We build special fire vehicles to order. Industrial fire brigades, refineries and tunnel operators ask us for a remote-controlled tracked robot with a water cannon, to go where heat, smoke or a possible explosion keeps firefighters out. A fire engine stays behind and feeds it through two hoses with Storz 75 couplings, which the robot drags in.

Each customer orders one or two, with their own cameras and lamps. We can't spread expensive tooling over such orders, and brigades want to repair the robot with parts from ordinary suppliers.

It works outdoors and in tunnels, in spray, soot and radiant heat, and must help to cool itself. It has to be ready again within ten minutes of running dry, away from the mains. If its way back is blocked, it must drop its hoses on command. A dead robot must be towable and craneable. No single electrical fault may defeat the stop function, and a lost control link must stop it.

| Need | Target |
|---|---|
| Water flow | 150 L/s, with 13 bar at the inlets |
| Pressure rating of the piping | 16 bar |
| Jet reach, still air | at least 80 m |
| Aim | 80° to each side; 20° down to 80° up; at least 10°/s |
| Width; height with cameras in use | at most 1,800 mm; 1,600 mm |
| Length, cannon ahead | at most 3,000 mm |
| Mass, ready to work | at most 2,300 kg |
| Clear height under the body, standing level, between the running gear | at least 200 mm |
| Speed on the level | at least 9 km/h |
| Pull for hoses | 12 kN at 6 km/h |
| Climb | 30° |
| Kerbs and rails | 200 mm |
| Running time at full power | 2 h |
| Yearly volume | 40 |
| Works cost | at most 80,000 euros |

**Design reasoning**

## What the jet asks of the carrier

With 10 bar left at the cannon's foot, water can leave at 44.7 m/s, so the recoil is at most 150 kg/s × 44.7 m/s = 6.7 kN. That load shapes the robot more than driving does.

I plan for 2,000 kg, or 19.6 kN. With the jet 20° down, the recoil also lifts the front, and the tracks need a grip of 6.3 / 17.3 = 0.36 to stay put. A much lighter robot would slide on wet floors.

## Main choices

| Choice | Taken | Rejected |
|---|---|---|
| Cannon's place | Low deck ahead of the shell, elevation axis at 858 mm | On the 1,234 mm roof: the axis alone comes to about 1,630 mm, above the 1,600 mm limit |
| Running gear | Four rocking track modules | Two long tracks: fewer motors, but the whole body tips over each kerb |
| Energy | Diesel | Battery: 12 kN × 1.67 m/s = 20 kW, or 50 kWh in 2 h at 80% efficiency; recharging in ten minutes takes 300 kW |
| Drive | Hydraulic wheel motors | Chains from the hull: they would have to follow both arm and rocking module |

## Four modules that follow the ground

Each module rocks ±20° on a stub axle. A sprung arm gives it another 82 mm of travel. The track touches the ground over 565 mm, so rocking alone takes up 565 × sin 20° = 193 mm.

At rest the ground pushes up on a module with 4.9 kN, 262 mm outside the arm's outer plate. Less the module's own weight, that is at most 1.28 kNm, or 61 MPa in the 60 mm axle. Tempered 42CrMo4 yields at about 650 MPa, but shocks and fatigue at the axle's weld have still to be worked out. The arm is a closed box, because the offset load twists it.

The spring is compressed by 23 mm at 277 N/mm, which gives 6.4 kN. A damper lies over it, and its rubber softens the end of the bump.

## Drive

Twelve teeth at 72 mm pitch move the track 864 mm a turn, on an effective radius of 137.5 mm.

| Axis | Needed | Provided |
|---|---|---|
| Sprocket | 12 kN / 4 × 0.1375 m = 413 Nm | 660 Nm from a 213 mL motor at 195 bar, rated 250; its own bearings carry the sprocket |
| Slew | Friction and small offsets of the jet | 7.6 Nm × 60 × 0.4 = 182 Nm |
| Elevation | About 92 Nm of weight, estimated | 182 Nm |
| Spray sleeve, hose release | Seal and sliding friction, to be tested | 1,200 N screw actuator each |

The 46.3 kW engine gives 201 Nm at 2,200 rpm. Both 45 mL pump halves at full stroke and 195 bar would ask 279 Nm. The controller therefore reduces their stroke when the engine droops, and full pull lasts to about 7 km/h.

## Bringing the recoil through both axes

A barrel hung beside a single swivel would stand 101.6 + 108 + 101.6 = 311 mm off the slew axis. The recoil would turn it with 2.1 kNm, eleven times what the drive gives. A return bend brings the barrel back to the middle, so that the jet's line crosses both axes. Small self-locking worms are then enough.

The slew bearing still sees 6.7 kN × 0.367 m = 2.5 kNm of tilt. A 120 × 180 × 25 crossed roller bearing takes tilt, thrust and side load in one row. With 17 kN of thrust from 16 bar on the seal, its rating has yet to be checked. Both axes use the same swivel, gear case, worm and motor.

The lower elevation stop stands at −22°. At −25°, with arm and module on their upper stops and the cannon slewed fully aside, only about 2.5 mm would remain between nozzle and hose elbow, and a knock there could spray oil into a fire. The higher stop lifts the nozzle's end by 590 mm × (sin 25° − sin 22°) = 28 mm. It still leaves 2° beyond the aim asked for, since the drive halts short of its stop.

In the nozzle, a fixed baffle leaves a ring gap of 3,900 mm². A sliding sleeve changes the pattern from jet to fog. Three spider arms, 8 × 20 mm and 40 mm long, hold the baffle against up to 6.7 kN, at 84 MPa if both ends of an arm are stiff and 168 MPa if only one is. In 304 that stays under the yield of 210 MPa; fatigue isn't worked out.

## Water in, hoses off

The 139.7 × 3 mm main runs at 10.7 m/s. At 16 bar its hoop stress is 37 MPa, but the pressure pulls its ends apart with 24.5 kN. The two couplings that absorb welding tolerance are therefore of the axially restrained kind.

There are three inlets, one of them blanked. A third hose lowers the losses when it is available. Pressure pushes each hose tail out with 10 kN. A bolted keeper returns this to the socket plate, and one sliding plate latches all three tails. It can release them only with the water off.

The release actuator pushes this plate by an ear. Stood on the plate's edge, the ear would have a foot of only 7 × 8 mm, which the actuator's peak of 1,500 N, 20 mm higher up, would bend with 402 MPa. Stainless 304 yields at about 210 MPa, and the robot could stay tied to its hoses. The ear is therefore welded to the rear face of a 30 mm wide tab, over a height of 34 mm: 1,500 N × 19.5 mm gives 81 MPa there. The tab rises between two keyholes, where the plate is solid, and not over one, where it is only 9 mm deep. Its root sees 55 MPa from bending and 66 MPa from twisting.

## Pieces and processes

Forty a year and the cost limit rule out dies and casting patterns.

| Pieces | Material | Process and what it asks |
|---|---|---|
| Hull, arms, module plates | S355 | Laser-cut, some folded, welded; pivot tubes bored in line after welding |
| Arm pins, stub axles | 42CrMo4 | Turned from tempered bar, welded in hot |
| Shell, guards | DC01, 2 and 3 mm | Laser-cut and folded; flat facets only |
| Cage | S355 posts, S235 rails | Sawn square tube, welded |
| Sprockets | Wear steel, 450 HB | Laser-cut |
| Road wheels; idlers | C45; 6061 | Turned from hollow bar |
| Water pipes, swivels, barrel | 304 | Sawn or turned, joined to bought bends |
| Nozzle body, sleeve, baffle | 6061 | Turned; body hard anodised |
| Gear cases | 6061 | Milled from plate |
| Worms; worm wheels | C45; phosphor bronze | Turned; wheel gaps ball-milled |

Engine, pumps, wheel motors, tracks, dampers, actuators, valves and camera head are bought, which also serves repair.

## Hoses, cables and stopping

Each module's two pressure hoses, drain, brake line and speed cable pass through one 130 × 40 mm port in the hull side, with slack for arm and rocking. Looms run round the control box, so its lid lifts freely.

Two relays in series feed all drives, each on its own stop channel. Opening either one centres the pumps and closes the spring-applied brakes. Both channels open when the control link is lost. Neither relay is in the model yet, and the wiring must also rule out a short from a live lead past both. Eleven mist nozzles, fed from the main, wet the shell.

## Building and opening it

The order is: hull, water main, engine and tanks, arms, cage and shell, cannon, then modules. The main pipe goes in before the inlet manifold and riser, passing under the cross member. Modules are built on the bench and slide onto their stubs.

The hood opens on the fillers and the rear lifting lugs. Skirts are fixed separately, so a side panel comes off with the tracks on. Jack screws tension the tracks.

For lifting, each front eye is to carry 10 kN and stands 25 mm inside its post. DIN 580 allows an M20 eye 11.8 kN straight up but 8.4 kN at 45°, so a spreader frame that keeps all four slings upright must be added. The post sees at most 32 + 101 = 133 MPa. Two tow eyes at each end take 10 kN each, enough to drag the robot on locked tracks at a grip of 0.8.

## Check against the brief

| Target | Verdict |
|---|---|
| 150 L/s at 13 bar | To be tested; the estimate with two hoses is also 13 bar, without margin or any contraction in the ring gap, so a wider gap has to be worked out |
| 16 bar | Main pipe at 37 MPa; whole system to be pressure-tested |
| Reach 80 m | To be tested |
| Aim | Angles met: ±90°, −22° to +90°; 12°/s needs 120 rpm at the worm, to be tested under load |
| Width, height | Met: 1,600 mm; 1,440 mm, or at most 1,374 + 206 = 1,580 mm as the cameras tilt |
| Length | Met: about 2,630 mm |
| Mass | Not shown: 2,000 kg is the plan; the pieces' weights must be added up |
| Clear height | Met: 250 mm under the belly, 235 mm under the skirts |
| Speed | Met by calculation: 208 rpm × 0.864 m = 10.8 km/h |
| Pull | 19.2 kN at the sprockets before track losses; grip to be tested |
| Climb 30° | Needs 9.8 kN; grip to be tested |
| Kerbs 200 mm | To be tested |
| 2 h | Met by estimate: 46.3 kW × 0.25 kg/kWh is about 13.8 L/h, so 35 L usable gives 2.5 h |
| 40 a year | No piece made for it needs a die; hours per robot and shop capacity to be worked out |
| Works cost | Not costed, so quotes are needed before release; tool-free pieces, shared swivels and actuators, and bought bends serve it |
| Refuelling in ten minutes; hose drop; towing and lifting; stopping on a fault or lost link | Provided for, bar the relays and the spreader frame; all to be tested, the hose drop with the water off |

Weak spots still open:

- The suspension arms hang to about 150 mm above the ground, and the wheel motors to about 95 mm. They need skid plates, or the buyers' word on the ground they cross.
- The hose latch runs with 0.5 mm gaps, and some will need fitting by hand, unless wider gaps or a flatness limit are set first.
- The oil tank comes out past the nose cap with little room.
- Self-cooling and the lifting points need trials before delivery.
- Engine, exhaust and electrics aren't explosion-protected in the model. Buyers must say whether the robot will enter gas.

design.py (build123d, millimetres) builds the pieces and their assembly, and ends with product, the parts list, where each made piece names the folder of its shop programs. Part 1 of 6:

FILE: design.py
"""Four-track diesel firefighting robot with a 150 L/s water cannon. x forward, y left, z up."""

from functools import cache
from math import acos, atan2, cos, degrees, hypot, pi, radians, sin, sqrt, tan

from build123d import *


# Fasteners and fits
PITCH = {3: 0.5, 4: 0.7, 5: 0.8, 6: 1, 8: 1.25, 10: 1.5, 12: 1.75, 16: 2, 20: 2.5}
CLEAR = {3: 3.4, 4: 4.5, 5: 5.5, 6: 6.6, 8: 9, 10: 11, 12: 13.5, 20: 22}
LEAD = 1  # lead-in chamfer on turned pieces
RUN, TIGHT, SNUG, END_PLAY, WELD_PLAY = 0.2, 0.1, 0.02, 0.3, 0.3  # on diameter: pin in a bush, which closes by half of it when pressed; pressed bush; bearing seat
DOWEL_D, DOWEL_L, DOWEL_DEPTH, WASHER_T = 6, 18, 12, 1.6
CLINCH_HOLE = 8.7  # for an M6 self-clinching nut
G_QUARTER, G_HALF, G_THREE = (13.16, 1.337), (20.96, 1.814), (87.88, 2.309)  # ISO 228 pipe threads: diameter, pitch

# Hull
HULL_W, HULL_T, HULL_REAR, HULL_TOP, HULL_STEP = 300, 10, -970, 630, 470
BELLY_Z, BELLY_T, BELLY_BEND, GLACIS_X, BOW_X, COAMING_Z = 250, 10, 20, 870, 985, 535
INSIDE_W, FLOOR_Z = HULL_W - HULL_T, BELLY_Z + BELLY_T
REAR_TOP = 470
RAIL_W, RAIL_X, RAIL_TOP = 170, 440, 385
SHELF_T, SHELF_IN, SHELF_OUT = 8, 235, 480
SHELF_Z = HULL_TOP + SHELF_T
POST_X = (-915, 215)
GUSSET_X = (*POST_X, -540, 445)
MEMBER_Z, MEMBER_DIP, MEMBER_PORT = 460, (90, 555), (215, 518)  # the cross member: lower edge, corner of the dip under the pump, and way through for hoses
SPIN_ON_X, SPIN_ON_D, FILTER_NOTCH = -420, 90, (130, 55)  # the engine's oil filter, and its room in the right shelf
PORT_X, PORT_Z, PORT_L, PORT_H = 600, 382, 130, 40  # way out for each module's hoses
DRAIN_D, BILGE_DRAINS, GUTTER_OUTFALL = 30, [(-900, -112), (-900, 112)], (-35, 215)
COCK_THREAD, COCK_H, DRAIN_COCKS = 20, 30, [(-535, 178), (-110, 220), (-480, 178)]  # for fuel, hydraulic oil and engine oil
DECK_X, DECK_T, DECK_SLOT = 500, 15, 146
LAMP_SHELF_X, LAMP_SHELF_IN, LAMP_SHELF_T, DECK_LAMP = (800, 945), 175, 4, (875, 240)
TOW_W, TOW_Z, TOW_T, REAR_TOW = 200, 405, 15, (-930, 270)

# Suspension. u runs from the robot's middle toward each end, w from its middle to each side.
CORNERS = {"front left": (1, 1), "front right": (1, -1), "rear left": (-1, 1), "rear right": (-1, -1)}
ARM_PIVOT, ROCK_PIVOT = (270, 310), (605, 215)
BUMP, DROOP, ROCK = 7, 7, 20  # 82 of travel; on both stops at once, track and motor clear the shell
PIN_D, BUSH_D, BUSH_L, BUSH_FLANGE, TUBE_D, COLLAR_D, CAP_T, CAP_THREAD, CAP_DOWEL_R = 60, 68, 40, 3, 90, 80, 12, 26, 21
ARM_T, ARM_PLATE_W, ARM_TUBE_W, ROCK_TUBE_W = 12, (320, 394), (308, 406), (548, 768)
STOP_D, ARM_STOP_R, ARM_STOP_ANGLE, ROCK_STOP_R, ROCK_STOP_ANGLE = 40, 130, -9, 100, 195
WEB_T, WEB_OFF, LEVER_T, LEVER_W = 8, 56, 20, 534
ARM_NIPPLE, NIPPLE_THREAD, UNION_H = (357, 200), 5.5, 16  # w, and the angle from u
ROCK_GREASE_W, REMOTE_R, REMOTE_ANGLE = 700, 150, {1: 190, -1: -10}  # a pipe leads to each rock tube from a nipple in the outer plate, below the front (1) or the rear guard's edge
SPRING_W, SPRING_Z, SPRING_D, SPRING_WIRE, SPRING_COILS, SPRING_FREE = 357, 480, 100, 18, 7, 258  # 277 N/mm, 6.4 kN at ride height
ABUTMENT_T, CRANK_U, PILOT_D, PILOT_L = 20, 257, 60, 50
SPRING_L = CRANK_U - ARM_T - ABUTMENT_T / 2
DAMPER_U, DAMPER_Z, DAMPER_D, DAMPER_ROD, DAMPER_EYE, DAMPER_LUG_R = (34, 281), 558, 40, 14, 32, 20
DAMPER_L, BUMPER_L, BUMPER_GAP = DAMPER_U[1] - DAMPER_U[0], 40, 13  # the bump rubber takes the last 17 of the damper's 30 of bump

# Track modules
TRACK_W, TRACK_WIDTH, TRACK_LINKS, BAND, CORD, TREAD, HORN = 662, 230, 32, 20, 9.5, 15, 20
SPROCKET, SPROCKET_R, SPROCKET_TEETH, SPROCKET_T, TOOTH_H = (1001, 205), 128, 12, 20, 12
IDLER_R, ROLLER_R = 115, 70
IDLER = (265, TREAD + BAND + IDLER_R)
ROLLERS = [(u, TREAD + BAND + ROLLER_R) for u in (530, 680, 830)]
PLATE_T, INNER_T, WHEEL_L, WHEEL_GROOVE, MUD_CAP_T, SHIM_T = 12, 20, 160, 68, 8, 2  # the inner plate carries the motor
PACK_L = WHEEL_L + 2 * MUD_CAP_T
PLATE_GAP = PACK_L + SHIM_T
PLATE_IN, PLATE_OUT = TRACK_W - PACK_L / 2 - INNER_T, TRACK_W + PACK_L / 2 + SHIM_T + PLATE_T
WHEEL_BEARING, WORM_BEARING = (25, 52, 15), (20, 47, 14)  # 6205 and 6204: bore, outside, width
AXLE_D, AXLE_END, AXLE_L, AXLE_THREAD, WHEEL_BORE, CAP_D, SPACER_D, IDLER_HOLES = 32, 20, 196, 30, 44, 64, 22, (6, 40, 62)  # the idler's holes: count, size, radius
TIE_T, TIE_L, TIES = 8, 130, [(420, 160, 0), (755, 240, 90)]
BLOCK, BLOCK_T, JACK_U, JACK_LUG, JACK_L = 40, 15, 363, 25, 140  # the idler moves 25 to tighten the track and 35 to free it
MOTOR_PILOT, MOTOR_PCD, MOTOR_FLANGE, HUB_PILOT, HUB_PCD = 150, 196, 18, 80, 116
PORT_BLOCK, PORT_TURN, MOTOR_PORTS, HOSE_LIFT, HOSE_SLEEVE = 106, 30, (-78, -128), 40, 64  # the ports lean toward the robot's middle
ADAPTER_HEX, ADAPTER_H, CONE_THREAD = 8, 20, 22  # ISO 8434-1, 15L: M22 x 1.5
GUARD_T, GUARD_W, GUARD_TILT = 3, 785, 5
GUARD_AT = {1: (890, 270), -1: (-355, 220)}  # its upper front screw, on a front and on a rear module
GUARD_SCREWS = [(-405, 0), (0, 0), (9, -128)]

# Water main
DN125, DN100, DN80, PIPE_WALL, BEND_WALL = 139.7, 114.3, 88.9, 3, 6  # the cannon's bends carry the recoil, and have the thicker wall
ELBOW_R, BRANCH_R, CROSS_RUN, CROSS_BRANCH, REDUCER_L = 101.6, 114, 124, 111, 127  # ASME B16.9 fittings
INLET_Y = (-225, 0, 225)
SOCKET_X, SOCKET_L, PLUG_D, PLUG_GROOVE, CHECK_D, CHECK_Z = HULL_REAR + HULL_T, 110, 90, 80, 80, (26, 73)
SOCKET_D, SOCKET_PLATE_T, KEEPER_T, KEEPER = 104, 10, 12, (568, 156)
PLUG_L, PLUG_LAND, REAR_BORE, LATCH_BORE, KEEPER_BORE = 22, (-17, -8), 93, 96, 99  # the bores widen outward, so that a freed hose tail can't wedge in them
CROSS_X = SOCKET_X + SOCKET_L + REDUCER_L + CROSS_RUN
DRAIN_X, DRAIN_BOSS, BOSS_X, BOSS_D, BOSS_H, BOSS_HOLE = (-440, 560), (25, 11), (265, 330), 32, 30, 18
GRIP_X, GRIP_D, GRIP_L, GRIP_GAP = (-85, 436), 160, 96, 6  # each pipe coupling takes up 5 either way in length, and 2 degrees
LATCH_T, LATCH_GAP, LATCH_H, LATCH_TAB, STROKE, GUIDE_D, GUIDE_BORE, TAIL_THREAD = 8, 0.5, 114, 115, 40, 16, 8.2, (66, 49)
LATCH_GUIDES = [(y + dy, k * ((LATCH_H + GUIDE_D) / 2 + LATCH_GAP)) for y in INLET_Y for dy in (-47, 47) for k in (-1, 1)]
RELEASE = (-998, -25, 445)  # the shoulder of the release actuator; its rod ends where the latch plate is solid, between two keyholes
ROD_IN, ACTUATOR_L, ACTUATOR_NOSE, LUG_T, COUPLING_L = 105, 125, 20, 8, 124

# Cannon. In a swivel, z runs with the water from the gear case's underside.
SLEW_X, ELEVATION, CASE_DIP, SLEW_RANGE, ELEVATION_RANGE = 860, 13, 10, 90, (-22, 90)
SWIVEL_BACK, SWIVEL_SHOULDER, SWIVEL_FRONT, SWIVEL_D, SWIVEL_NECK = 58, 45, 50, 224, 140
RING_BEARING, SEAL_D, SPIGOT_BORE, NUT_T, FLANGE_D, FLANGE_T = (120, 180, 25), 116, DN100 - 2 * BEND_WALL, 10, 150, 8
SWIVEL_SCREWS = [(101 * cos(radians(a)), 101 * sin(radians(a))) for a in (30, 150, 210, 330)]
DOWEL_R, NUT_D, NUT_HOLE_R = 67, 145, 66.5
SPIGOT_THREAD = (-RING_BEARING[2] - NUT_T - 2, -RING_BEARING[2] - 2)
MODULE, WHEEL_TEETH, WHEEL_FACE, WORM_D, WORM_L, BACKLASH = 3, 60, 20, 36, 50, 0.3
HELIX, PRESSURE_ANGLE, WHEEL_D = 4.8, 20, 189
WORM_LEAD = pi * MODULE / cos(radians(HELIX))
WORM_Y, WORM_Z = -(WHEEL_TEETH * WORM_LEAD / pi + WORM_D) / 2, 32
CASE_R, CASE_H, CASE_FLOOR, CASE_POCKET, CASE_BORE, CASE_PILOT, BOSS_L, BOSS_Y, COVER_T = 114, 60, 20, 191, 164, 3, 84, -138, 3
COVER_SCREWS, WAIST_R, GASKET_T, GASKET_FITTED, LAND_D, LAND_BORE, LAND_H = [(45, 94), (77, -70)], 10, 2, 1.6, 140, 132, 26
END_PIN_D, END_PIN_L, END_PIN_DEPTH, END_PIN_R, END_RING_R, END_RING_T, END_LUG = 12, 36, 20, 104, 90, 6, 20  # the end stops
WEEP_D, WEEP_Z, WEEP_ANGLES, CASE_DRAIN, CASE_NIPPLE_X, WORM_SEAL = 5, -35, (0, 180, 270), (6, 4), -45, (16, 35, 7)  # the case's drain: size, z
CASE_REGISTER = RING_BEARING[1] + 0.15  # centres the gear case on the bearing's outer ring
CLAMP_GAP = 0.6  # between housing and gear case, so that their screws clamp the split outer ring even at its least width; closed with soft sealant
GEARMOTOR_SCREWS = [(a, b) for a in (-24, 24) for b in (-22, 22)]
GEARMOTOR_L, GEARMOTOR_FLANGE, WORM_HEX = 196, 8, 10
HANDWHEEL_D, HANDWHEEL_BORE, HANDWHEEL_HUB, CROSS_PIN_D, WORM_END = 80, 16, (28, 14), 4, BOSS_L + 24
PIPE_Z = FLOOR_Z + GRIP_D / 2 + 4
SWIVEL_Z = PIPE_Z + ELBOW_R + SWIVEL_BACK
DECK_Z = SWIVEL_Z - SWIVEL_SHOULDER
LOOP_Z, ELEVATION_Z = SWIVEL_Z + SWIVEL_FRONT + ELBOW_R, SWIVEL_Z + SWIVEL_FRONT + 3 * ELBOW_R
LOOP_L = SWIVEL_BACK + SWIVEL_FRONT
# Nozzle: distances along the jet from the elevation axis
BARREL_END, NOZZLE_THREAD, SPIDER_T, BODY_S, BODY_D = 311, 120, 20, (265, 537), 134
BARREL_COLLAR, BARREL_SEAL, BARREL_SEAL_S, BARREL_THREAD_S = 122, 116, 273, (285, 305)
SPIDER_SEAT, SPIDER_WINDOW, SPIDER_ARM, SPIDER_BORE = 117.5, (14, 54), 8, 18  # a window's inner and outer radius
SLEEVE_S, SLEEVE_D, HEAD_S, HEAD_SEAT, HEAD_D, HEAD_FLUTES, YOKE_T, YOKE_PCD, ACTUATOR_OFF = (400, 590), 158, 480, 152, 205, 12, 6, 146, 115
NOZZLE_SEAL_S, BAFFLE_GAP, BAFFLE_R, STEM_D, STEM_ENDS, STEM_NUT, ACTUATOR_TURN = 470, 14.5, 57, 26, (39, 24), 16, 100
STEM_SHANK, HEAD_RINGS, SLEEVE_RINGS, BODY_RING = 15, (510, 524, 538), (435, 455), 345  # the rings are grooves round the outside
YOKE_ANGLES, FLUTE = (45, 135, 225, 315), (22, 40, 4)  # a flute's size, length and distance beyond the head's rim
CORD_D, GROOVE_W, PLUG_SEAL, SWIVEL_SEAL, NOZZLE_SEAL, PLUG_SEAL_Z, SWIVEL_SEAL_Z = 4, 5.4, 88, 115, 128, -12, -45  # O-rings: cord, groove, bores and places
ACTUATOR_S = SLEEVE_S[0] - YOKE_T - ROD_IN - STROKE

# Machinery
ENGINE = (-150, 0, 660)  # the crank's centre on the flywheel housing's face
ENGINE_FEET, MOUNT_W, MOUNT_H, MOUNT_STUD, ENGINE_FOOT_T = (-560, -110), 268, 40, 25, 12
BELL_D, BELL_PILOT, BELL_PCD, BELL_T, SAE_B_PILOT, SAE_B_BOLTS, PUMP_FLANGE = 404, 361.95, 381, 12, 101.6, 146, 13  # SAE 4 housing, SAE B pump face
RADIATOR_X, RADIATOR_FEET = -920, [(x, y) for x in (-25, 25) for y in (-368, 368)]
CORE, CORE_Z, BULKHEAD_X, BULKHEAD_GAP, BULKHEAD_HOLES, GROMMET_D = (640, 350), 203, HULL_REAR - 1, 4, [(0, 1063), (-273, 580)], 20
SILENCER, AIR_FILTER, CAN_FEET, STACK = (60, -275), (340, 335), [(-88, 0), (88, 0)], (36, -255)
SHIELD, SHIELD_H = [(-47, -240), (-47, -335), (25, -395)], 200
STACK_D, STACK_WALL, STACK_Z, STACK_TOP, STACK_BEND, STACK_OUT, STACK_SLASH = 48, 2, 1000, 1350, 72, 85, 40
BRAKE_SIZE, BRAKE_PORTS, GALLERY_Y, GALLERY_L = (130, 80, 50), (-30, -10, 10, 30), -22, 101
OIL_PORT, OIL_PORT_DEPTH, SPOT_FACE = (10, 1), 13, (16, 0.5)  # ISO 9974-1: M10 x 1 with a spot face
# The standard three-way cartridge cavity SAE 08-3; depths are from its spot face
CAVITY_THREAD, CAVITY_THREAD_L, CAVITY_SPOT, CAVITY_SEAT = (19.05, 25.4 / 16), 11.5, 28, (20.66, 2.5, 15)  # 3/4-16 UNF; the O-ring's seat: diameter, depth, angle
CAVITY_STEPS, CAVITY_LEAD, CAVITY_PORTS, CAVITY_PORT_D = [(17.5, 19.3), (15.9, 33.3), (14.3, 43.3)], 20, (14.5, 28.5), 5  # each bore and its end; the angle of the cones between them
CAVITY_Y = BRAKE_SIZE[1] / 2 - SPOT_FACE[1]
VENT_Y, SUPPLY_Y = (CAVITY_Y - depth for depth in CAVITY_PORTS)
TANK, TANK_T, TANK_X, TANK_W, PAD_T, PAD_X, PAD_HOLES = (490, 200, 420), 2, (-612, -110), 406, 10, 170, (-60, 50)
TANK_FILLER, FILLER_THREAD, NECK_D, NECK_H, TANK_PORTS = (-190, -50), 48, 56, 10, [(0, 28), (190, 350), (50, 20)]  # feed, return, drain
NECK_DEPTH, TANK_SENDER, SENDER_L = 10, (-30, -60), 420  # without cap and sender a tank slides out under the cage's rail
TANK_BAFFLE_X, TANK_BAFFLE_H, BAFFLE_NOTCH = 90, 300, 20
FUEL_VALVE, PICK_UP_D = (36, 50), 12  # diameter and length
FUEL_FILTER, FUEL_CAN, FUEL_FLANGE, FUEL_SCREWS = (-215, 190, 315), (70, 150), (110, 40, 8), 90  # its place on the engine; diameter and length; the flange; between its screws
BATTERY, BATTERY_X, BATTERY_W, CLAMP_T, CLAMP_X, TRAY_H = (207, 175, 190), (-733, -526), 392, 5, (-853, -407), 25
DIVIDER, DIVIDER_PORTS, BRAKE_BLOCK, VALVE_SCREWS, POST, RADIO = (110, 410), (-22, 22), (340, 514), 100, (75, -64), (190, 110, 36)
BOX, BOX_T, BOX_AT, BOX_LIP, FOAM_T, LID_GAP, BOX_FEET = (330, 170, 110), 2, (-222, -392), 24, 3, 2, [(x, y) for x in (-152, 152) for y in (-60, 60)]
BOARD, BOARD_T, BOARD_Y, BOARD_LIFT, SOCKET_Y = (290, 120), 1.6, 10, 12, (-50, 50)
BOARD_HOLES = [(22 * k - 11, y) for k in (-5, -3, -1, 2, 4, 6) for y in (-41, 41)]
GLAND_X, GLAND_Z = [22 * (k - 6) for k in range(13)], (35, 54, 88)
GLAND_SPOTS = [(x, z) for z in GLAND_Z[:2] for x in GLAND_X] + [(GLAND_X[-1], GLAND_Z[2])]

# Cage
TUBE_CORNER, STAY_THREAD, RIVET_NUT = 4, 20, (9, 14)
TUBE, TUBE_WALL, CAGE_W, CAGE_FRONT, CROSS_TUBE_X, CAGE_FOOT_T, CAGE_FOOT_HOLES = 30, 3, 440, 240, -940, 8, [(x, y) for y in (-24, 24) for x in (-35, 35)]
STAY_D, TAIL_STAYS, NOSE_STAYS, SKIRT_STAYS, SIDE_SCREW_X = 20, (768, 888), (680, 780), [(-800, 440), *((100, z) for z in (330, 604))], (-850, -520, -190)
REAR_EYE, REAR_EYE_R, REAR_EYE_BORE, REAR_EYE_T, REAR_EYE_FOOT = (-895, 1144), 28, 24, 8, 1020  # under the hood, for a 2 t shackle

# Shell: sizes to the inside of the skin
SKIN, SEAM, SIDE_W, SEAM_Z, TAIL_X, NOSE_X = 2, 3, 588, 1112, -1088, 478
CREASE, SILL, SHOULDER_LEAN, UNDERCUT_LEAN = [(-735, 898), (230, 862)], [(-735, 674), (204, 571)], 17.5, 31
FLANK_Z, CREASE_R = (1075, 885), 60  # the ends of the shallow crease across the shoulder; it stops short of the panel's corner
SHOULDER_SCREW, WAIST_SCREW, BRACKET_T, BRACKET_W = (-758, 1010), (205, 718), 4, 30
BROW, TAIL_SLOPE, TAIL_CHIN, TAIL_KEEL, GRILLE_FOOT = (-1035, 1048), 40, 650, (-1042, 592), (-1025, 411)
SKIRT_REAR, SKIRT_FLARE, SKIRT_TOP = (-1050, 335), 7.3, 560
SKIRT_EAR, LEDGE_X, LEDGE_W, LEDGE_SCREW_X = 16, (-715, 180), 36, (-680, -270, 140)  # the skirt's upper ear, and the ledge that the side panel is screwed to
TRIM_X, TRIM = (-800, -500), (8, 14, 3)  # the rubber edge over the rear hoses: width, height, and thickness under the sheet
RIDGE_Z, RIDGE_FALL, RIDGE_W, CHANNEL_W, CHANNEL_DEPTH = 1234, 3, 350, (305, 285), 40
HOOD_FRONT, HOOD_TOE, ROOF_FRONT, ROOF_W, RIB_T, RIB_X = -24, -115, 70, 407, 4, (-12, 66)
CAP_Z, CAP_FRONT, CAP_EAVE, CHEEK_TIP, CHEEK_FOOT, CHEEK_STEP = SEAM_Z + TUBE, 310, 815, (-44, 385), 398, (685, 712, 22)
SLOT_Z, SLOT_PITCH, SLOT_H, BADGE, BADGE_Z, POCKET_DEPTH = 672, 42, 17, (320, 118), 838, 28
NOTCH_W, NOTCH_Z, NOTCH_HALF = 425, 828, (88, 150)
TAIL_LAMP, LAMP_DEPTH, LAMP_STUD, LAMP_PEG = [(-951, 926), (-800, 876), (-800, 724), (-951, 674)], 22, (45, 0), (45, 40)
RECESS, RECESS_AT, RECESS_DEPTH, RECESS_HOLES = (190, 132), (-565, 778), 42, (-28, 48)
HINGE_W, HINGE_RISE, HINGE_HOLES, CATCH_W, CATCH_Z, HANDLE_L, HANDLE_Z, TAB_T = 352, 9, (26, 18), 311, 1160, 290, 1158, 5
STRUT_FOOT_X, STRUT_HEAD, STRUT_W, STRUT_EYE, STRUT_OPEN, HOOD_LUG_T, CATCH_L = -160, (-480, 1160), 365, 10, 485, 6, 14
BEACON_X, PTZ_X, PTZ_PCD, PTZ_TILT_Z, EYE_W, HEADLAMP, ANTENNA = -505, 240, 104, 230, 415, (282, 365), (140, 230)
MIST_TAIL, MIST_TAIL_Z, MIST_QUARTER, MIST_SKIRT, MIST_NOSE, MIST_HOLE = (-459, 0, 459), 1020, (-1025, 705), [(-586, 477), (-40, 470)], (470, 880), 13.5
TEE = (18, 23)  # half the length of a mist tee, and its distance from the panel
FRONT_CAMERA, REAR_CAMERA_Z, RANGER_W, RANGER_Z = (-250, 1100), 1082, 380, 720
CAMERA_TILT = 50  # on its foot: the rear camera looks 10 degrees down, and the front one 23, past the cannon
HATCH, HATCH_OPENING, HATCH_AT, HATCH_SCREWS = (340, 250), (290, 210), (235, 948), [(x, y) for x in (-160, 160) for y in (-90, 90)]
GUTTER_X, GUTTER_W, GUTTER_H, SPOUT_Y, SPOUT_D, SPOUT_WALL, SPOUT_L = -35, 70, 24, (262, -400), 20, 1.5, 30


# ---------------------------------------------------------------- helpers
def pairs(ring):
    return zip(ring, [*ring[1:], ring[0]])


def outline(points, plane=Plane.XY):
    """A flat face through (x, y) points of a plane."""
    return Face(Wire.make_polygon([plane.from_local_coords(p) for p in points]))


def section(points):
    """The half section of a round piece: (radius, z) points."""
    return outline(points, Plane.XZ)


def stepped(steps, start=0.0, bore=0.0, edge=LEAD):
    """The half section of a shaft or bush: (diameter, end) for each step, with lead-ins at both ends."""
    points = [p for (d, end), z in zip(steps, [start, *(e for _, e in steps)]) for p in ((d / 2, z), (d / 2, end))]
    (r0, z0), (r1, z1), r = points[0], points[-1], bore / 2
    inside = [(r + edge, z1), (r, z1 - edge), (r, z0 + edge), (r + edge, z0)] if bore else [(0, z1), (0, z0)]
    return section([(r0 - edge, z0), (r0, z0 + edge), *points[1:-1], (r1, z1 - edge), (r1 - edge, z1), *inside])


def rod(d, start, end, mode=Mode.ADD):
    """A cylinder between two points."""
    way = Vector(end) - Vector(start)
    add(Solid.make_cylinder(d / 2, way.length, Plane(start, z_dir=way)), mode=mode)


def block(x, y, z, mode=Mode.ADD):
    """A box between the limits given for each axis."""
    add(Solid.make_box(x[1] - x[0], y[1] - y[0], z[1] - z[0], Plane((x[0], y[0], z[0]))), mode=mode)


def tapped(d, depth, at, way, pitch=None):
    """A blind tapped hole, drilled three pitches deeper than its thread."""
    at, way, pitch = Vector(at), Vector(way).normalized(), pitch or PITCH[d]
    rod(d, at, at + way * depth, Mode.SUBTRACT)
    rod(round(d - pitch + 0.01, 1), at, at + way * (depth + 3 * pitch), Mode.SUBTRACT)


def reamed(d, depth, at, way):
    """A blind hole for a dowel; the drill goes half a millimetre deeper."""
    for size, length in ((d, depth), (round(d) - 0.2, depth + 0.5)):
        rod(size, at, Vector(at) + Vector(way) * length, Mode.SUBTRACT)


def polar(centre, r, angle):
    return centre[0] + r * cos(radians(angle)), centre[1] + r * sin(radians(angle))


def wrap(wheels, grow=0.0):
    """The closed line of a belt round wheels (x, y, radius), given anticlockwise."""
    leave = [degrees(atan2(b[1] - a[1], b[0] - a[0]) - acos((a[2] - b[2]) / hypot(b[0] - a[0], b[1] - a[1]))) for a, b in pairs(wheels)]
    edges = []
    for (a, b), (out, meet_at) in zip(pairs(wheels), zip(leave, [leave[-1], *leave[:-1]])):
        turn = (out - meet_at) % 360
        edges.append(Edge.make_three_point_arc(*(polar(a, a[2] + grow, meet_at + turn * k) for k in (0, 0.5, 1))))
        edges.append(Edge.make_line(polar(a, a[2] + grow, out), polar(b, b[2] + grow, out)))
    return Wire(edges)


def stop_slot(centre, r, start, end):
    """The curved slot in which a stop pin travels from one angle to the other, with half a millimetre beside it."""
    spare = degrees(0.5 / r)
    SlotArc(Edge.make_three_point_arc(*(polar(centre, r, a) for a in (start + spare, (start + end) / 2, end - spare))), STOP_D + 1)


def normal(ring):
    return sum((a.cross(b) for a, b in pairs(ring)), Vector()).normalized()


def trimmed(ring, at, way):
    """What lies of a flat outline on the side of a line toward which way points."""
    kept = []
    for a, b in pairs(ring):
        da, db = (a - at).dot(way), (b - at).dot(way)
        kept += [a] * (da >= 0) + ([a + (b - a) * (da / (da - db))] if da * db < 0 else [])
    return kept


def fold(facets, outside, t=SKIN, r=SKIN):
    """Sheet of thickness t on the outer side of flat facets. A facet that shares an edge with an earlier one hangs on it by a bend of inside radius r; a shallow crease comes out rounder."""
    rings = [[Vector(p) for p in facet] for facet in facets]
    if normal(rings[0]).dot(Vector(outside)) < 0:
        rings[0].reverse()
    bends = []
    for k in range(1, len(rings)):
        j, a, axis, same = next((j, a, (b - a).normalized(), (b - a).dot(d - c) > 0) for j in range(k) for a, b in pairs(rings[j]) for c, d in pairs(rings[k])
                                if all((p - a).cross((b - a).normalized()).length < 1e-4 for p in (c, d)) and ((c + d) / 2 - a).dot((c + d) / 2 - b) < 0)
        if same:
            rings[k].reverse()
        bends.append((j, k, a, axis))
    normals, rests = [normal(ring) for ring in rings], []
    for j, k, a, axis in bends:
        back, on, angle = normals[j].cross(axis), axis.cross(normals[k]), normals[j].get_angle(normals[k])
        inside = r if angle > 5 else CREASE_R
        radius = inside if on.dot(normals[j]) < 0 else -inside - t
        setback = abs(radius) * tan(radians(angle / 2))
        rings[j], rings[k] = trimmed(rings[j], a + back * setback, back), trimmed(rings[k], a + on * setback, on)
        rests.append((a + back * setback, back, a + on * setback, on, radius, angle))
    solids = [Solid.extrude(Face(Wire.make_polygon(ring)), n * t) for ring, n in zip(rings, normals)]
    for (j, k, a, axis), (start, back, end, on, radius, angle) in zip(bends, rests):
        spans = [[(p - a).dot(axis) for p in rings[i] if abs((p - at).dot(way)) < 1e-5] for i, at, way in ((j, start, back), (k, end, on))]
        p, q, n = start + axis * max(map(min, spans)), start + axis * min(map(max, spans)), normals[j]
        solids.append(Solid.revolve(Face(Wire.make_polygon([p, q, q + n * t, p + n * t])), angle, Axis(start - n * radius, axis if radius > 0 else -axis)))
    add(solids[0].fuse(*solids[1:], tol=1e-4) if bends else solids[0])


def tray(floor, rim, walls=None, gap=0.4):
    """The facets of a tray: its floor, and a wall from each edge of it to the like edge of the rim, with open corners."""
    floor, rim, facets = [Vector(p) for p in floor], [Vector(p) for p in rim], []
    for k, ((a, b), (c, d)) in enumerate(zip(pairs(floor), pairs(rim))):
        if walls is None or k in walls:
            ease = (b - a).normalized() * gap
            facets.append([a + ease, b - ease, d - ease, c + ease])
    return [floor, *facets]


def oblong(length, width, z=0.0, x=0.0, y=0.0):
    return [(x + a * length / 2, y + b * width / 2, z) for a, b in ((-1, -1), (1, -1), (1, 1), (-1, 1))]


def facing(at, way, x=None):
    """The place of a piece whose z points that way."""
    return Location(Plane(at, x_dir=x, z_dir=way))


def through(a, b, c, outward=(0, 1, 0)):
    n = normal([Vector(a), Vector(b), Vector(c)])
    return Plane(a, z_dir=n if n.dot(Vector(outward)) > 0 else -n)


def station(x, z=0.0, lean=0.0):
    """A plane across the robot, leaning forward at its top."""
    return Plane((x, 0, z), x_dir=(0, 1, 0), z_dir=(cos(radians(lean)), 0, -sin(radians(lean))))


def across(a, b):
    """The plane across the robot through two (x, z) points."""
    return station(*a, degrees(atan2(b[0] - a[0], b[1] - a[1])))


def level(z):
    return Plane.XY.offset(z)


def beside(w):
    return Plane((0, w, 0), z_dir=(0, 1, 0))


def meet(p, q, r):
    """The corner where three planes meet."""
    a, b, c = p.z_dir, q.z_dir, r.z_dir
    return (b.cross(c) * a.dot(p.origin) + c.cross(a) * b.dot(q.origin) + a.cross(b) * c.dot(r.origin)) / a.dot(b.cross(c))


def on(plane, x, z):
    """The point of a side facet at that x and z."""
    return meet(plane, station(x), level(z))


def at_end(plane, y, z):
    """The point of an end facet at that y and z."""
    return meet(plane, beside(y), level(z))


def flip(p, side=-1):
    return Vector(Vector(p).X, side * Vector(p).Y, Vector(p).Z)


def both(half):
    """A facet across the whole robot from the corners of its left half."""
    return [*half, *map(flip, half[::-1])]


def window(points, way, depth=3 * SKIN):
    """Cuts the flat outline through a sheet, square to it."""
    way = Vector(way).normalized()
    add(Solid.extrude(Face(Wire.make_polygon([Vector(p) - way * depth for p in points])), way * 2 * depth), mode=Mode.SUBTRACT)


def pierce(d, points, way, depth=3 * SKIN):
    for p in points:
        rod(d, Vector(p) - Vector(way) * depth, Vector(p) + Vector(way) * depth, Mode.SUBTRACT)


def turned_over(plane, t=SKIN):
    """The places of a flat plate that is drawn on a left facet: there, and turned over on the right."""
    middle = Plane(plane.origin + plane.z_dir * t / 2, x_dir=plane.x_dir, z_dir=plane.z_dir)
    return [Location(), facing(flip(middle.origin), -flip(middle.z_dir), flip(middle.x_dir)) * Location(middle).inverse()]


# The shell's facets on the left side; each normal points out
SIDE = beside(SIDE_W)
SHOULDER = through(*((x, SIDE_W, z) for x, z in CREASE), (CREASE[0][0], SIDE_W - tan(radians(SHOULDER_LEAN)), CREASE[0][1] + 1))
UNDERCUT = through(*((x, SIDE_W, z) for x, z in SILL), (SILL[0][0], SIDE_W - 1, SILL[0][1] - tan(radians(UNDERCUT_LEAN))))
SKIRT = Plane((*SKIRT_REAR, 0), x_dir=(0, 0, 1), z_dir=(-sin(radians(SKIRT_FLARE)), cos(radians(SKIRT_FLARE)), 0))
SLOPE = station(*BROW, TAIL_SLOPE).reverse()
FLANK_CREASE = [meet(SHOULDER, edge, level(z)) for edge, z in zip((SLOPE.offset(-SEAM), across(CREASE[1], (ROOF_FRONT, SEAM_Z))), FLANK_Z)]
FLANK = through(*FLANK_CREASE, FLANK_CREASE[1] + (1, 0, 0))
QUARTER = through(on(SIDE, *CREASE[0]), on(SIDE, *SILL[0]), on(SHOULDER, *BROW))
LOWER_GRILLE = across(GRILLE_FOOT, TAIL_KEEL).reverse()
HAUNCH = through(on(QUARTER, *TAIL_KEEL), on(SIDE, *SILL[0]), meet(UNDERCUT, SKIRT, station(SILL[0][0])), (0, 0, -1))
SIDE_END = across(SILL[1], CREASE[1])
RIDGE_START = at_end(SLOPE, RIDGE_W, RIDGE_Z)
RIDGE = Plane(RIDGE_START, x_dir=(0, 1, 0), z_dir=(sin(radians(RIDGE_FALL)), 0, cos(radians(RIDGE_FALL))))
HOOD_EDGE = level(SEAM_Z + SKIN + SEAM)
HOOD_SIDE = through(meet(FLANK, SLOPE, HOOD_EDGE), meet(FLANK, station(HOOD_TOE), HOOD_EDGE), RIDGE_START)
CHANNEL = RIDGE.offset(-CHANNEL_DEPTH)
CAP_SIDE = Plane((0, SIDE_W, CAP_EAVE), x_dir=(1, 0, 0), z_dir=FLANK.z_dir)
CAP_SLOPE = across((NOSE_X, CAP_EAVE), (CAP_FRONT, CAP_Z))
EAVE_W = on(FLANK, 0, SEAM_Z).Y
HINGE = meet(RIDGE.offset(SKIN + HINGE_RISE), station(HOOD_FRONT + SEAM / 2), beside(0))
ROOF_Z = HINGE.Z - HINGE_RISE - SKIN
LEDGE, LEDGE_SCREWS = UNDERCUT.offset(-BRACKET_T), [meet(UNDERCUT, SKIRT.offset(LEDGE_W - 10), station(x)) for x in LEDGE_SCREW_X]


# ---------------------------------------------------------------- hull
ARM_STOP, ROCK_STOP = polar(ARM_PIVOT, ARM_STOP_R, ARM_STOP_ANGLE), polar(ROCK_PIVOT, ROCK_STOP_R, ROCK_STOP_ANGLE)


def pin_holes():
    """Where the arms' pins and stops pass through a hull side and the rail behind it."""
    for (u, z), d in ((ARM_PIVOT, PIN_D), (ARM_STOP, STOP_D)):
        with Locations((u, z), (-u, z)):
            Circle((d + WELD_PLAY) / 2)


def bow_line(inset=0.0):
    """Belly, glacis and bow in (x, z), inset from the outside."""
    ease, rise = inset * tan(radians(22.5)), BOW_X - GLACIS_X
    return [(GLACIS_X - ease, BELLY_Z + inset), (BOW_X - inset, BELLY_Z + rise + ease)]


@cache
def make_hull_side():
    with BuildPart() as side:
        with BuildSketch():
            Polygon((HULL_REAR, BELLY_Z), *bow_line(), (BOW_X, 480), (950, COAMING_Z), (HULL_STEP, COAMING_Z), (HULL_STEP, HULL_TOP), (HULL_REAR, HULL_TOP), align=None)
            with BuildSketch(mode=Mode.SUBTRACT):
                pin_holes()
            with Locations((PORT_X, PORT_Z), (-PORT_X, PORT_Z)):
                SlotOverall(PORT_L, PORT_H, mode=Mode.SUBTRACT)
            with Locations([(x + k * VALVE_SCREWS / 2, z) for x, z in (DIVIDER, BRAKE_BLOCK) for k in (-1, 1)]):
                Circle(4, mode=Mode.SUBTRACT)
        extrude(amount=HULL_T / 2, both=True)
    return side.part


@cache
def make_port_grommet():
    with BuildPart() as grommet:
        for grow, half, mode in ((4, HULL_T / 2 + 2, Mode.ADD), (-6, HULL_T, Mode.SUBTRACT)):
            with BuildSketch():
                SlotOverall(PORT_L + grow, PORT_H + grow)
            extrude(amount=half, both=True, mode=mode)
        with BuildSketch():
            SlotOverall(PORT_L + 10, PORT_H + 10)
            SlotOverall(PORT_L, PORT_H, mode=Mode.SUBTRACT)
        extrude(amount=HULL_T / 2, both=True, mode=Mode.SUBTRACT)
    return grommet.part


@cache
def make_belly():
    line = [(HULL_REAR + HULL_T, FLOOR_Z), *bow_line(BELLY_T), (BOW_X - BELLY_T, DECK_Z - DECK_T)]
    with BuildPart() as belly:
        fold([both([(a[0], INSIDE_W, a[1]), (b[0], INSIDE_W, b[1])]) for a, b in zip(line, line[1:])], (0, 0, -1), BELLY_T, BELLY_BEND)
        pierce(COCK_THREAD, [(*p, FLOOR_Z) for p in DRAIN_COCKS], (0, 0, 1), 2 * BELLY_T)
        pierce(DRAIN_D, [(x, y, FLOOR_Z) for x, y in (*BILGE_DRAINS, GUTTER_OUTFALL, *((x, 0) for x in DRAIN_X))], (0, 0, 1), 2 * BELLY_T)
        # The front drain holes, through which a key reaches the slew housing's screws
        glacis = across(*line[1:3])
        for across_y, along_x in SWIVEL_SCREWS:
            x, plane = SLEW_X + along_x, glacis if along_x > 0 else level(FLOOR_Z)
            pierce(40 if along_x > 0 else DRAIN_D, [meet(plane.offset(4 * (along_x > 0)), station(x), beside(across_y))], plane.z_dir, 2 * BELLY_T)
    return belly.part


@cache
def make_rear_plate():
    with BuildPart() as plate:
        with BuildSketch():
            with Locations((0, (BELLY_Z + REAR_TOP) / 2)):
                Rectangle(2 * INSIDE_W, REAR_TOP - BELLY_Z)
            with Locations([(y, PIPE_Z) for y in INLET_Y]):
                Circle(REAR_BORE / 2, mode=Mode.SUBTRACT)
            with Locations([(y, PIPE_Z + z) for y, z in LATCH_GUIDES]):
                Circle(CLEAR[8] / 2, mode=Mode.SUBTRACT)
        extrude(amount=HULL_T)
    return plate.part


@cache
def make_rail():
    with BuildPart() as rail:
        with BuildSketch():
            Polygon((-RAIL_X, FLOOR_Z), (RAIL_X, FLOOR_Z), (RAIL_X, 330), (RAIL_X - 90, RAIL_TOP), (90 - RAIL_X, RAIL_TOP), (-RAIL_X, 330), align=None)
            with BuildSketch(mode=Mode.SUBTRACT):
                pin_holes()
        extrude(amount=HULL_T / 2, both=True)
    return rail.part


@cache
def make_cross_member():
    """Joins the hull's sides in line with the front posts' gussets, and takes their moment of 1.4 kNm when the robot hangs on its eyes. Drawn in (y, z)."""
    half = [(INSIDE_W, MEMBER_Z), (INSIDE_W, HULL_TOP), (SHELF_IN, HULL_TOP), MEMBER_DIP]
    with BuildPart() as member:
        with BuildSketch() as shape:
            Polygon(*half, *((-y, z) for y, z in half[::-1]), align=None)
            fillet([v for v in shape.vertices() if abs(v.X) < SHELF_IN - 1], 60)
            with Locations((0, MEMBER_PORT[1])), GridLocations(2 * MEMBER_PORT[0], 1, 2, 1):
                SlotOverall(PORT_L, PORT_H, mode=Mode.SUBTRACT)
        extrude(amount=HULL_T / 2, both=True)
    return member.part


def shelf(tapped_holes, clear_holes, notches=()):
    """A shelf on the left side, with its underside at z = 0: tapped holes are (x, w, size), notches the x of each in the inner edge."""
    common = [(ENGINE[0] + x, MOUNT_W, CLEAR[12]) for x in ENGINE_FEET] + [(x + dx, CAGE_W + dy, 8) for x in POST_X for dx, dy in CAGE_FOOT_HOLES]
    common += [(RADIATOR_X + x, y, 8) for x, y in RADIATOR_FEET if y > 0]
    with BuildPart() as plate:
        with BuildSketch() as plan:
            with Locations(((HULL_REAR + HULL_STEP) / 2, (SHELF_IN + SHELF_OUT) / 2)):
                Rectangle(HULL_STEP - HULL_REAR, SHELF_OUT - SHELF_IN)
            for x in notches:
                with Locations((x, SHELF_IN)):
                    Rectangle(FILTER_NOTCH[0], 2 * FILTER_NOTCH[1], mode=Mode.SUBTRACT)
            fillet(plan.vertices(), 10)
            for x, w, d in common + tapped_holes + clear_holes:
                with Locations((x, w)):
                    Circle(d / 2, mode=Mode.SUBTRACT)
        extrude(amount=SHELF_T)
    return plate.part


@cache
def make_left_shelf():
    return shelf([(AIR_FILTER[0] + x, AIR_FILTER[1] + y, 8) for x, y in CAN_FEET], [(x + k * PAD_X, TANK_W + y, CLEAR[8]) for x in TANK_X for k in (-1, 1) for y in PAD_HOLES])


@cache
def make_right_shelf():
    holes = [(SILENCER[0] + x, -SILENCER[1] - y, 8) for x, y in CAN_FEET] + [(x, BATTERY_W, 8) for x in CLAMP_X] + [(BOX_AT[0] + x, -BOX_AT[1] - y, 6) for x, y in BOX_FEET]
    return shelf(holes, [], [ENGINE[0] + SPIN_ON_X])


@cache
def make_gusset():
    with BuildPart() as gusset:
        extrude(outline([(0, 0), (0, -62), (12, -62), (150, -12), (150, 0)]), SHELF_T / 2, both=True)
    return gusset.part


@cache
def make_deck():
    """The slew housing stands on it; the water main drops in through its slot."""
    with BuildPart() as deck:
        with BuildSketch():
            with Locations(((DECK_X + BOW_X) / 2 - SLEW_X, 0)):
                Rectangle(BOW_X - DECK_X, 2 * INSIDE_W)
            SlotCenterPoint((DECK_X - SLEW_X, 0), (0, 0), DECK_SLOT, mode=Mode.SUBTRACT)
            with Locations([(y, x) for x, y in SWIVEL_SCREWS]):
                Circle(CLEAR[10] / 2, mode=Mode.SUBTRACT)
        extrude(amount=-DECK_T)
    return deck.part


@cache
def make_lamp_shelf():
    (rear, front), (x, w) = LAMP_SHELF_X, DECK_LAMP
    with BuildPart() as plate:
        with BuildSketch():
            Polygon((rear, INSIDE_W), (rear + 30, LAMP_SHELF_IN), (front, LAMP_SHELF_IN), (front, INSIDE_W), align=None)
            with Locations((x, w)):
                Circle(12.5 / 2, mode=Mode.SUBTRACT)
        extrude(amount=LAMP_SHELF_T / 2, both=True)
    return plate.part


@cache
def make_tow_eye():
    with BuildPart() as eye:
        with BuildSketch():
            Rectangle(32, 64, align=(Align.MIN, Align.CENTER))
            with Locations((32, 0)):
                Circle(32)
                Circle(15, mode=Mode.SUBTRACT)
        extrude(amount=TOW_T / 2, both=True)
    return eye.part


@cache
def make_abutment():
    with BuildPart() as plate:
        with BuildSketch():
            Polygon((HULL_W, SPRING_Z - 110), (HULL_W + 110, SPRING_Z - 50), (HULL_W + 110, SPRING_Z + 110), (HULL_W, SPRING_Z + 110), align=None)
            with Locations((SPRING_W, SPRING_Z)):
                Circle((PILOT_D + WELD_PLAY) / 2, mode=Mode.SUBTRACT)
        extrude(amount=ABUTMENT_T / 2, both=True)
    return plate.part


@cache
def make_damper_lug():
    """Two of them on the abutment take a damper's foot."""
    with BuildPart() as lug:
        with BuildSketch():
            with Locations((DAMPER_U[0], DAMPER_Z)):
                Rectangle(DAMPER_U[0] - ABUTMENT_T / 2, 2 * DAMPER_LUG_R, align=(Align.MAX, Align.CENTER))
                Circle(DAMPER_LUG_R)
                Circle(6.25, mode=Mode.SUBTRACT)
        extrude(amount=ARM_T / 2, both=True)
    return lug.part


def skirt_stay_length(x):
    return (on(SKIRT, x, 0).Y - HULL_W) / cos(radians(SKIRT_FLARE))


def stay(length, thread, mitre=0.0):
    """A round bar from z = 0, where it is tapped, down to the end that is welded on."""
    with BuildPart() as bar:
        rod(STAY_D, (0, 0, 0), (0, 0, -length - 2 * STAY_D))
        split(bisect_by=Plane((0, 0, -length), z_dir=(sin(radians(mitre)), 0, cos(radians(mitre)))))
        tapped(thread, STAY_THREAD, (0, 0, 0), (0, 0, -1))
    return bar.part


@cache
def make_short_skirt_stay():
    return stay(skirt_stay_length(SKIRT_STAYS[0][0]), 8, SKIRT_FLARE)


@cache
def make_long_skirt_stay():
    return stay(skirt_stay_length(SKIRT_STAYS[1][0]), 8, SKIRT_FLARE)


# ---------------------------------------------------------------- suspension
@cache
def make_arm_pin():
    """z is the distance from the robot's middle."""
    end = ARM_TUBE_W[1] + BUSH_FLANGE + END_PLAY
    with BuildPart() as pin:
        revolve(stepped([(PIN_D, HULL_W), (COLLAR_D, ARM_TUBE_W[0] - BUSH_FLANGE - END_PLAY), (PIN_D - RUN, end)], RAIL_W - 15), Axis.Z)
        tapped(12, CAP_THREAD, (0, 0, end), (0, 0, -1))
        reamed(DOWEL_D - SNUG, DOWEL_DEPTH, (0, CAP_DOWEL_R, end), (0, 0, -1))
    return pin.part


@cache
def make_stub_axle():
    end = ROCK_TUBE_W[1] + BUSH_FLANGE + END_PLAY
    with BuildPart() as axle:
        revolve(stepped([(PIN_D, ARM_PLATE_W[1] + ARM_T / 2), (COLLAR_D, ROCK_TUBE_W[0] - BUSH_FLANGE - END_PLAY), (PIN_D - RUN, end)], ARM_TUBE_W[0]), Axis.Z)
        tapped(12, CAP_THREAD, (0, 0, end), (0, 0, -1))
        reamed(DOWEL_D - SNUG, DOWEL_DEPTH, (0, CAP_DOWEL_R, end), (0, 0, -1))
    return axle.part


def bush_tube(span, grease_w, to_bore=0.0):
    """Takes a bush at each end; the grease goes in between them."""
    (a, b), r, mouth, lead = span, TUBE_D / 2, BUSH_D / 2 + LEAD, LEAD + to_bore / 2
    with BuildPart() as tube:
        revolve(section([(mouth, a), (r - LEAD, a), (r, a + LEAD), (r, b - LEAD), (r - LEAD, b), (mouth, b), (mouth - lead, b - lead), (mouth - lead, a + lead)]), Axis.Z)
        rod(6, (0, 0, grease_w), (TUBE_D, 0, grease_w), Mode.SUBTRACT)
    return tube.part


@cache
def make_arm_tube():
    return bush_tube(ARM_TUBE_W, ARM_NIPPLE[0])


@cache
def make_rock_tube():
    return bush_tube(ROCK_TUBE_W, ROCK_GREASE_W)


@cache
def make_bush():
    with BuildPart() as bush:
        revolve(stepped([(BUSH_D + TIGHT, 0), (COLLAR_D + 2, BUSH_FLANGE)], BUSH_FLANGE - BUSH_L, PIN_D, 0.5), Axis.Z)
    return bush.part


@cache
def make_end_cap():
    """A dowel keeps it from turning with the bush and undoing its screw."""
    with BuildPart() as cap:
        head, hole = 13.6, CLEAR[12] / 2
        revolve(section([(hole, 0), (COLLAR_D / 2 - 0.5, 0), (COLLAR_D / 2, 0.5), (COLLAR_D / 2, CAP_T - 3), (COLLAR_D / 2 - 3, CAP_T), (head, CAP_T), (hole, CAP_T - head + hole)]), Axis.Z)
        pierce(CLEAR[6], [(0, CAP_DOWEL_R, 0)], (0, 0, 1), CAP_T)
    return cap.part

@cache
def make_arm_plate():
    top = DAMPER_Z + DAMPER_LUG_R
    with BuildPart() as plate:
        with BuildSketch() as shape:
            Polygon((206, 256), (590, 147), (662, 168), (662, 268), (440, 362), (345, 385), (305, top), (CRANK_U, top), (CRANK_U, 405), (206, 362), align=None)
            fillet([v for v in shape.vertices() if v.Y < top], 25)
            for centre, d in ((ARM_PIVOT, TUBE_D), (ROCK_PIVOT, PIN_D)):
                with Locations(centre):
                    Circle((d + WELD_PLAY) / 2, mode=Mode.SUBTRACT)
            with Locations((DAMPER_U[1], DAMPER_Z)):
                Circle(6.25, mode=Mode.SUBTRACT)
            with BuildSketch(mode=Mode.SUBTRACT):
                stop_slot(ARM_PIVOT, ARM_STOP_R, ARM_STOP_ANGLE - BUMP, ARM_STOP_ANGLE + DROOP)
        extrude(amount=ARM_T / 2, both=True)
    return plate.part


ARM_L, ARM_FALL = hypot(ROCK_PIVOT[0] - ARM_PIVOT[0], ROCK_PIVOT[1] - ARM_PIVOT[1]), degrees(atan2(ARM_PIVOT[1] - ROCK_PIVOT[1], ROCK_PIVOT[0] - ARM_PIVOT[0]))


@cache
def make_arm_web():
    """Two of them close the arm to a box, since the track's load twists it."""
    with BuildPart() as web:
        Box(ARM_L, ARM_PLATE_W[1] - ARM_PLATE_W[0] - ARM_T, WEB_T)
    return web.part


@cache
def make_stop_lever():
    """On the stub axle's collar, close to the module, so that the rock stop stands out little."""
    with BuildPart() as lever:
        with BuildSketch():
            add(Face(wrap([(*ROCK_PIVOT, 62), (*ROCK_STOP, 36)])))
            for centre, d in ((ROCK_PIVOT, COLLAR_D), (ROCK_STOP, STOP_D)):
                with Locations(centre):
                    Circle((d + WELD_PLAY) / 2, mode=Mode.SUBTRACT)
        extrude(amount=LEVER_T / 2, both=True)
    return lever.part


@cache
def make_spring_seat():
    with BuildPart() as seat:
        with BuildSketch():
            RectangleRounded(100, 104, 8)
            Circle((PILOT_D + WELD_PLAY) / 2, mode=Mode.SUBTRACT)
        extrude(amount=ARM_T / 2, both=True)
    return seat.part


@cache
def make_spring_pilot():
    with BuildPart() as pilot:
        revolve(stepped([(PILOT_D, PILOT_L / 2)], -PILOT_L / 2, edge=3), Axis.Z)
    return pilot.part


@cache
def make_spring():
    with BuildPart() as spring:
        with BuildSketch():
            Circle(SPRING_D / 2)
            Circle(SPRING_D / 2 - SPRING_WIRE, mode=Mode.SUBTRACT)
        extrude(amount=SPRING_L)
    return spring.part


BUMPER_SEAT = DAMPER_L - DAMPER_EYE / 2 - 6
DAMPER_MOUTH = BUMPER_SEAT - BUMPER_L - BUMPER_GAP


def damper_eye(z):
    """A rubber-bushed eye along y, whose sleeve is clamped between two plates."""
    half = (ARM_PLATE_W[1] - ARM_PLATE_W[0] - ARM_T) / 2 - 0.2
    rod(DAMPER_EYE, (0, -15, z), (0, 15, z))
    rod(20, (0, -half, z), (0, half, z))
    pierce(12.2, [(0, 0, z)], (0, 1, 0), half)


@cache
def make_damper_tube():
    """z runs from the damper's foot to its head."""
    r, bore, guide, floor = DAMPER_D / 2, DAMPER_D / 2 - 2, DAMPER_ROD / 2 + 0.05, DAMPER_EYE / 2 - 4
    with BuildPart() as tube:
        revolve(section([(0, floor), (10, floor), (r, floor + 10), (r, DAMPER_MOUTH), (guide, DAMPER_MOUTH), (guide, DAMPER_MOUTH - 25), (bore, DAMPER_MOUTH - 25), (bore, 60), (0, 60)]), Axis.Z)
        damper_eye(0)
    return tube.part


@cache
def make_damper_rod():
    with BuildPart() as ram:
        revolve(stepped([(DAMPER_D - 4.1, 110), (DAMPER_ROD, BUMPER_SEAT), (DAMPER_D - 2, BUMPER_SEAT + 4), (DAMPER_ROD, DAMPER_L - 10)], 98), Axis.Z)
        damper_eye(DAMPER_L)
    return ram.part


@cache
def make_arm_stop():
    with BuildPart() as pin:
        rod(STOP_D, (0, 0, RAIL_W - 15), (0, 0, ARM_PLATE_W[0] + ARM_T / 2))
    return pin.part


@cache
def make_rock_stop():
    with BuildPart() as pin:
        rod(STOP_D, (0, 0, LEVER_W - LEVER_T / 2 - 8), (0, 0, PLATE_IN + INNER_T))
    return pin.part


# ---------------------------------------------------------------- track module, drawn in (u, z)
def module_holes():
    """What both side plates have: the idler's open slot, the slots whose ends rest on the road wheels' axles, and the pivot."""
    SlotCenterPoint((IDLER[0] - 60, IDLER[1]), (IDLER[0] + 40, IDLER[1]), WHEEL_BEARING[0] + 0.4)
    for u, z in ROLLERS:
        SlotCenterPoint((u, z - 40), (u, z - 0.2), AXLE_END + 0.4)
    with Locations(ROCK_PIVOT):
        Circle((TUBE_D + WELD_PLAY) / 2)


def guard_screws(end):
    """The guard's screws in (u, z), on a front (1) or rear (-1) module."""
    (x0, z0), tilt = GUARD_AT[end], end * GUARD_TILT
    return [(end * x, z) for x, z in (polar(polar((x0, z0), dx, tilt), dz, tilt + 90) for dx, dz in GUARD_SCREWS)]


@cache
def make_inner_plate():
    with BuildPart() as plate:
        with BuildSketch():
            add(Face(wrap([(*SPROCKET, 116), (*ROCK_PIVOT, 66), (IDLER[0] + 15, IDLER[1], 70), (*ROLLERS[0], 45), (*ROLLERS[2], 45)])))
            with BuildSketch(mode=Mode.SUBTRACT):
                module_holes()
                stop_slot(ROCK_PIVOT, ROCK_STOP_R, ROCK_STOP_ANGLE - ROCK, ROCK_STOP_ANGLE + ROCK)
                with Locations(SPROCKET):
                    Circle((MOTOR_PILOT + WELD_PLAY) / 2)
                    with PolarLocations(MOTOR_PCD / 2, 6, PORT_TURN):
                        Circle(6)
        extrude(amount=INNER_T / 2, both=True)
    return plate.part


@cache
def make_outer_plate():
    front = guard_screws(1)
    with BuildPart() as plate:
        with BuildSketch():
            add(Face(wrap([(*front[2], 22), (*front[1], 26), (IDLER[0] + 15, IDLER[1] + 42, 52), (IDLER[0] + 15, IDLER[1] - 30, 52), (*ROLLERS[2], 45)])))
            with BuildSketch(mode=Mode.SUBTRACT):
                module_holes()
                with Locations(front + guard_screws(-1)):
                    Circle(5)
                with Locations([polar(ROCK_PIVOT, REMOTE_R, a) for a in REMOTE_ANGLE.values()]):
                    Circle(3)
        extrude(amount=PLATE_T / 2, both=True)
    return plate.part


@cache
def make_tie():
    with BuildPart() as tie:
        Box(TIE_L, PLATE_GAP, TIE_T)
    return tie.part


@cache
def make_jack_lug():
    with BuildPart() as lug:
        Box(BLOCK, 20, JACK_LUG)
        Hole(5)
    return lug.part


@cache
def make_tension_block():
    with BuildPart() as plate:
        with BuildSketch():
            RectangleRounded(BLOCK, BLOCK + 10, 3)
            Circle(CLEAR[12] / 2, mode=Mode.SUBTRACT)
        extrude(amount=BLOCK_T)
    return plate.part


def wheel(r, hub):
    """Two treads that straddle the track's horns, and a bearing seat at each end."""
    seat, deep = WHEEL_BEARING[1] - SNUG, WHEEL_BEARING[2]
    end, groove = WHEEL_L / 2, WHEEL_GROOVE / 2
    half = [(WHEEL_BORE / 2, end - deep), (seat / 2, end - deep), (seat / 2, end - LEAD), (seat / 2 + LEAD, end), (r - 4, end), (r, end - 4), (r, groove), (hub, groove)]
    with BuildPart() as part:
        revolve(section([*half, *((x, -z) for x, z in half[::-1])]), Axis.Z)
    return part.part


@cache
def make_road_wheel():
    return wheel(ROLLER_R, 46)


@cache
def make_idler():
    with BuildPart() as idler:
        add(wheel(IDLER_R, IDLER_R - HORN - 6))
        count, d, radius = IDLER_HOLES
        with PolarLocations(radius, count, 180 / count):
            Cylinder(d / 2, WHEEL_L, mode=Mode.SUBTRACT)
    return idler.part


def axle(stepped_ends):
    bore, shoulder, step, end = WHEEL_BEARING[0] + SNUG / 2, WHEEL_L / 2 - WHEEL_BEARING[2], PACK_L / 2 - 0.5, AXLE_L / 2
    middle = [(bore, -shoulder), (AXLE_D, shoulder)]
    with BuildPart() as part:
        revolve(stepped([(AXLE_END, -step), *middle, (bore, step), (AXLE_END, end)] if stepped_ends else [*middle, (bore, end)], -end), Axis.Z)
        for k in (1, -1):
            tapped(12, AXLE_THREAD, (0, 0, k * end), (0, 0, -k))
    return part.part


@cache
def make_wheel_axle():
    return axle(stepped_ends=True)


@cache
def make_idler_axle():
    return axle(stepped_ends=False)


@cache
def make_mud_cap():
    """Its boss bears on the bearing's inner ring; its rim shields the seal."""
    with BuildPart() as cap:
        revolve(stepped([(AXLE_D, 1.5), (CAP_D, MUD_CAP_T)], 0, WHEEL_BEARING[0] + 0.1, 0.4), Axis.Z)
    return cap.part


@cache
def make_wheel_shim():
    """Hung over the axle once the wheel is in its fork. The fitter picks one of 1 to 3 thick to suit the frame as welded and painted."""
    with BuildPart() as shim:
        with BuildSketch():
            RectangleRounded(50, 60, 5)
            SlotCenterPoint((0, -40), (0, -0.3), WHEEL_BEARING[0] + 0.8, mode=Mode.SUBTRACT)
        extrude(amount=SHIM_T)
    return shim.part


@cache
def make_sprocket():
    with BuildPart() as sprocket:
        with BuildSketch():
            Circle(SPROCKET_R)
            with PolarLocations(SPROCKET_R - 3, SPROCKET_TEETH):
                Polygon((0, -13), (TOOTH_H + 3, -7), (TOOTH_H + 3, 7), (0, 13), align=None)
            Circle((HUB_PILOT + WELD_PLAY) / 2, mode=Mode.SUBTRACT)
            with PolarLocations(HUB_PCD / 2, 5):
                Circle(CLEAR[12] / 2, mode=Mode.SUBTRACT)
            with PolarLocations(93, 5, 36):
                SlotOverall(62, 30, rotation=90, mode=Mode.SUBTRACT)
        extrude(amount=SPROCKET_T / 2, both=True)
    return sprocket.part
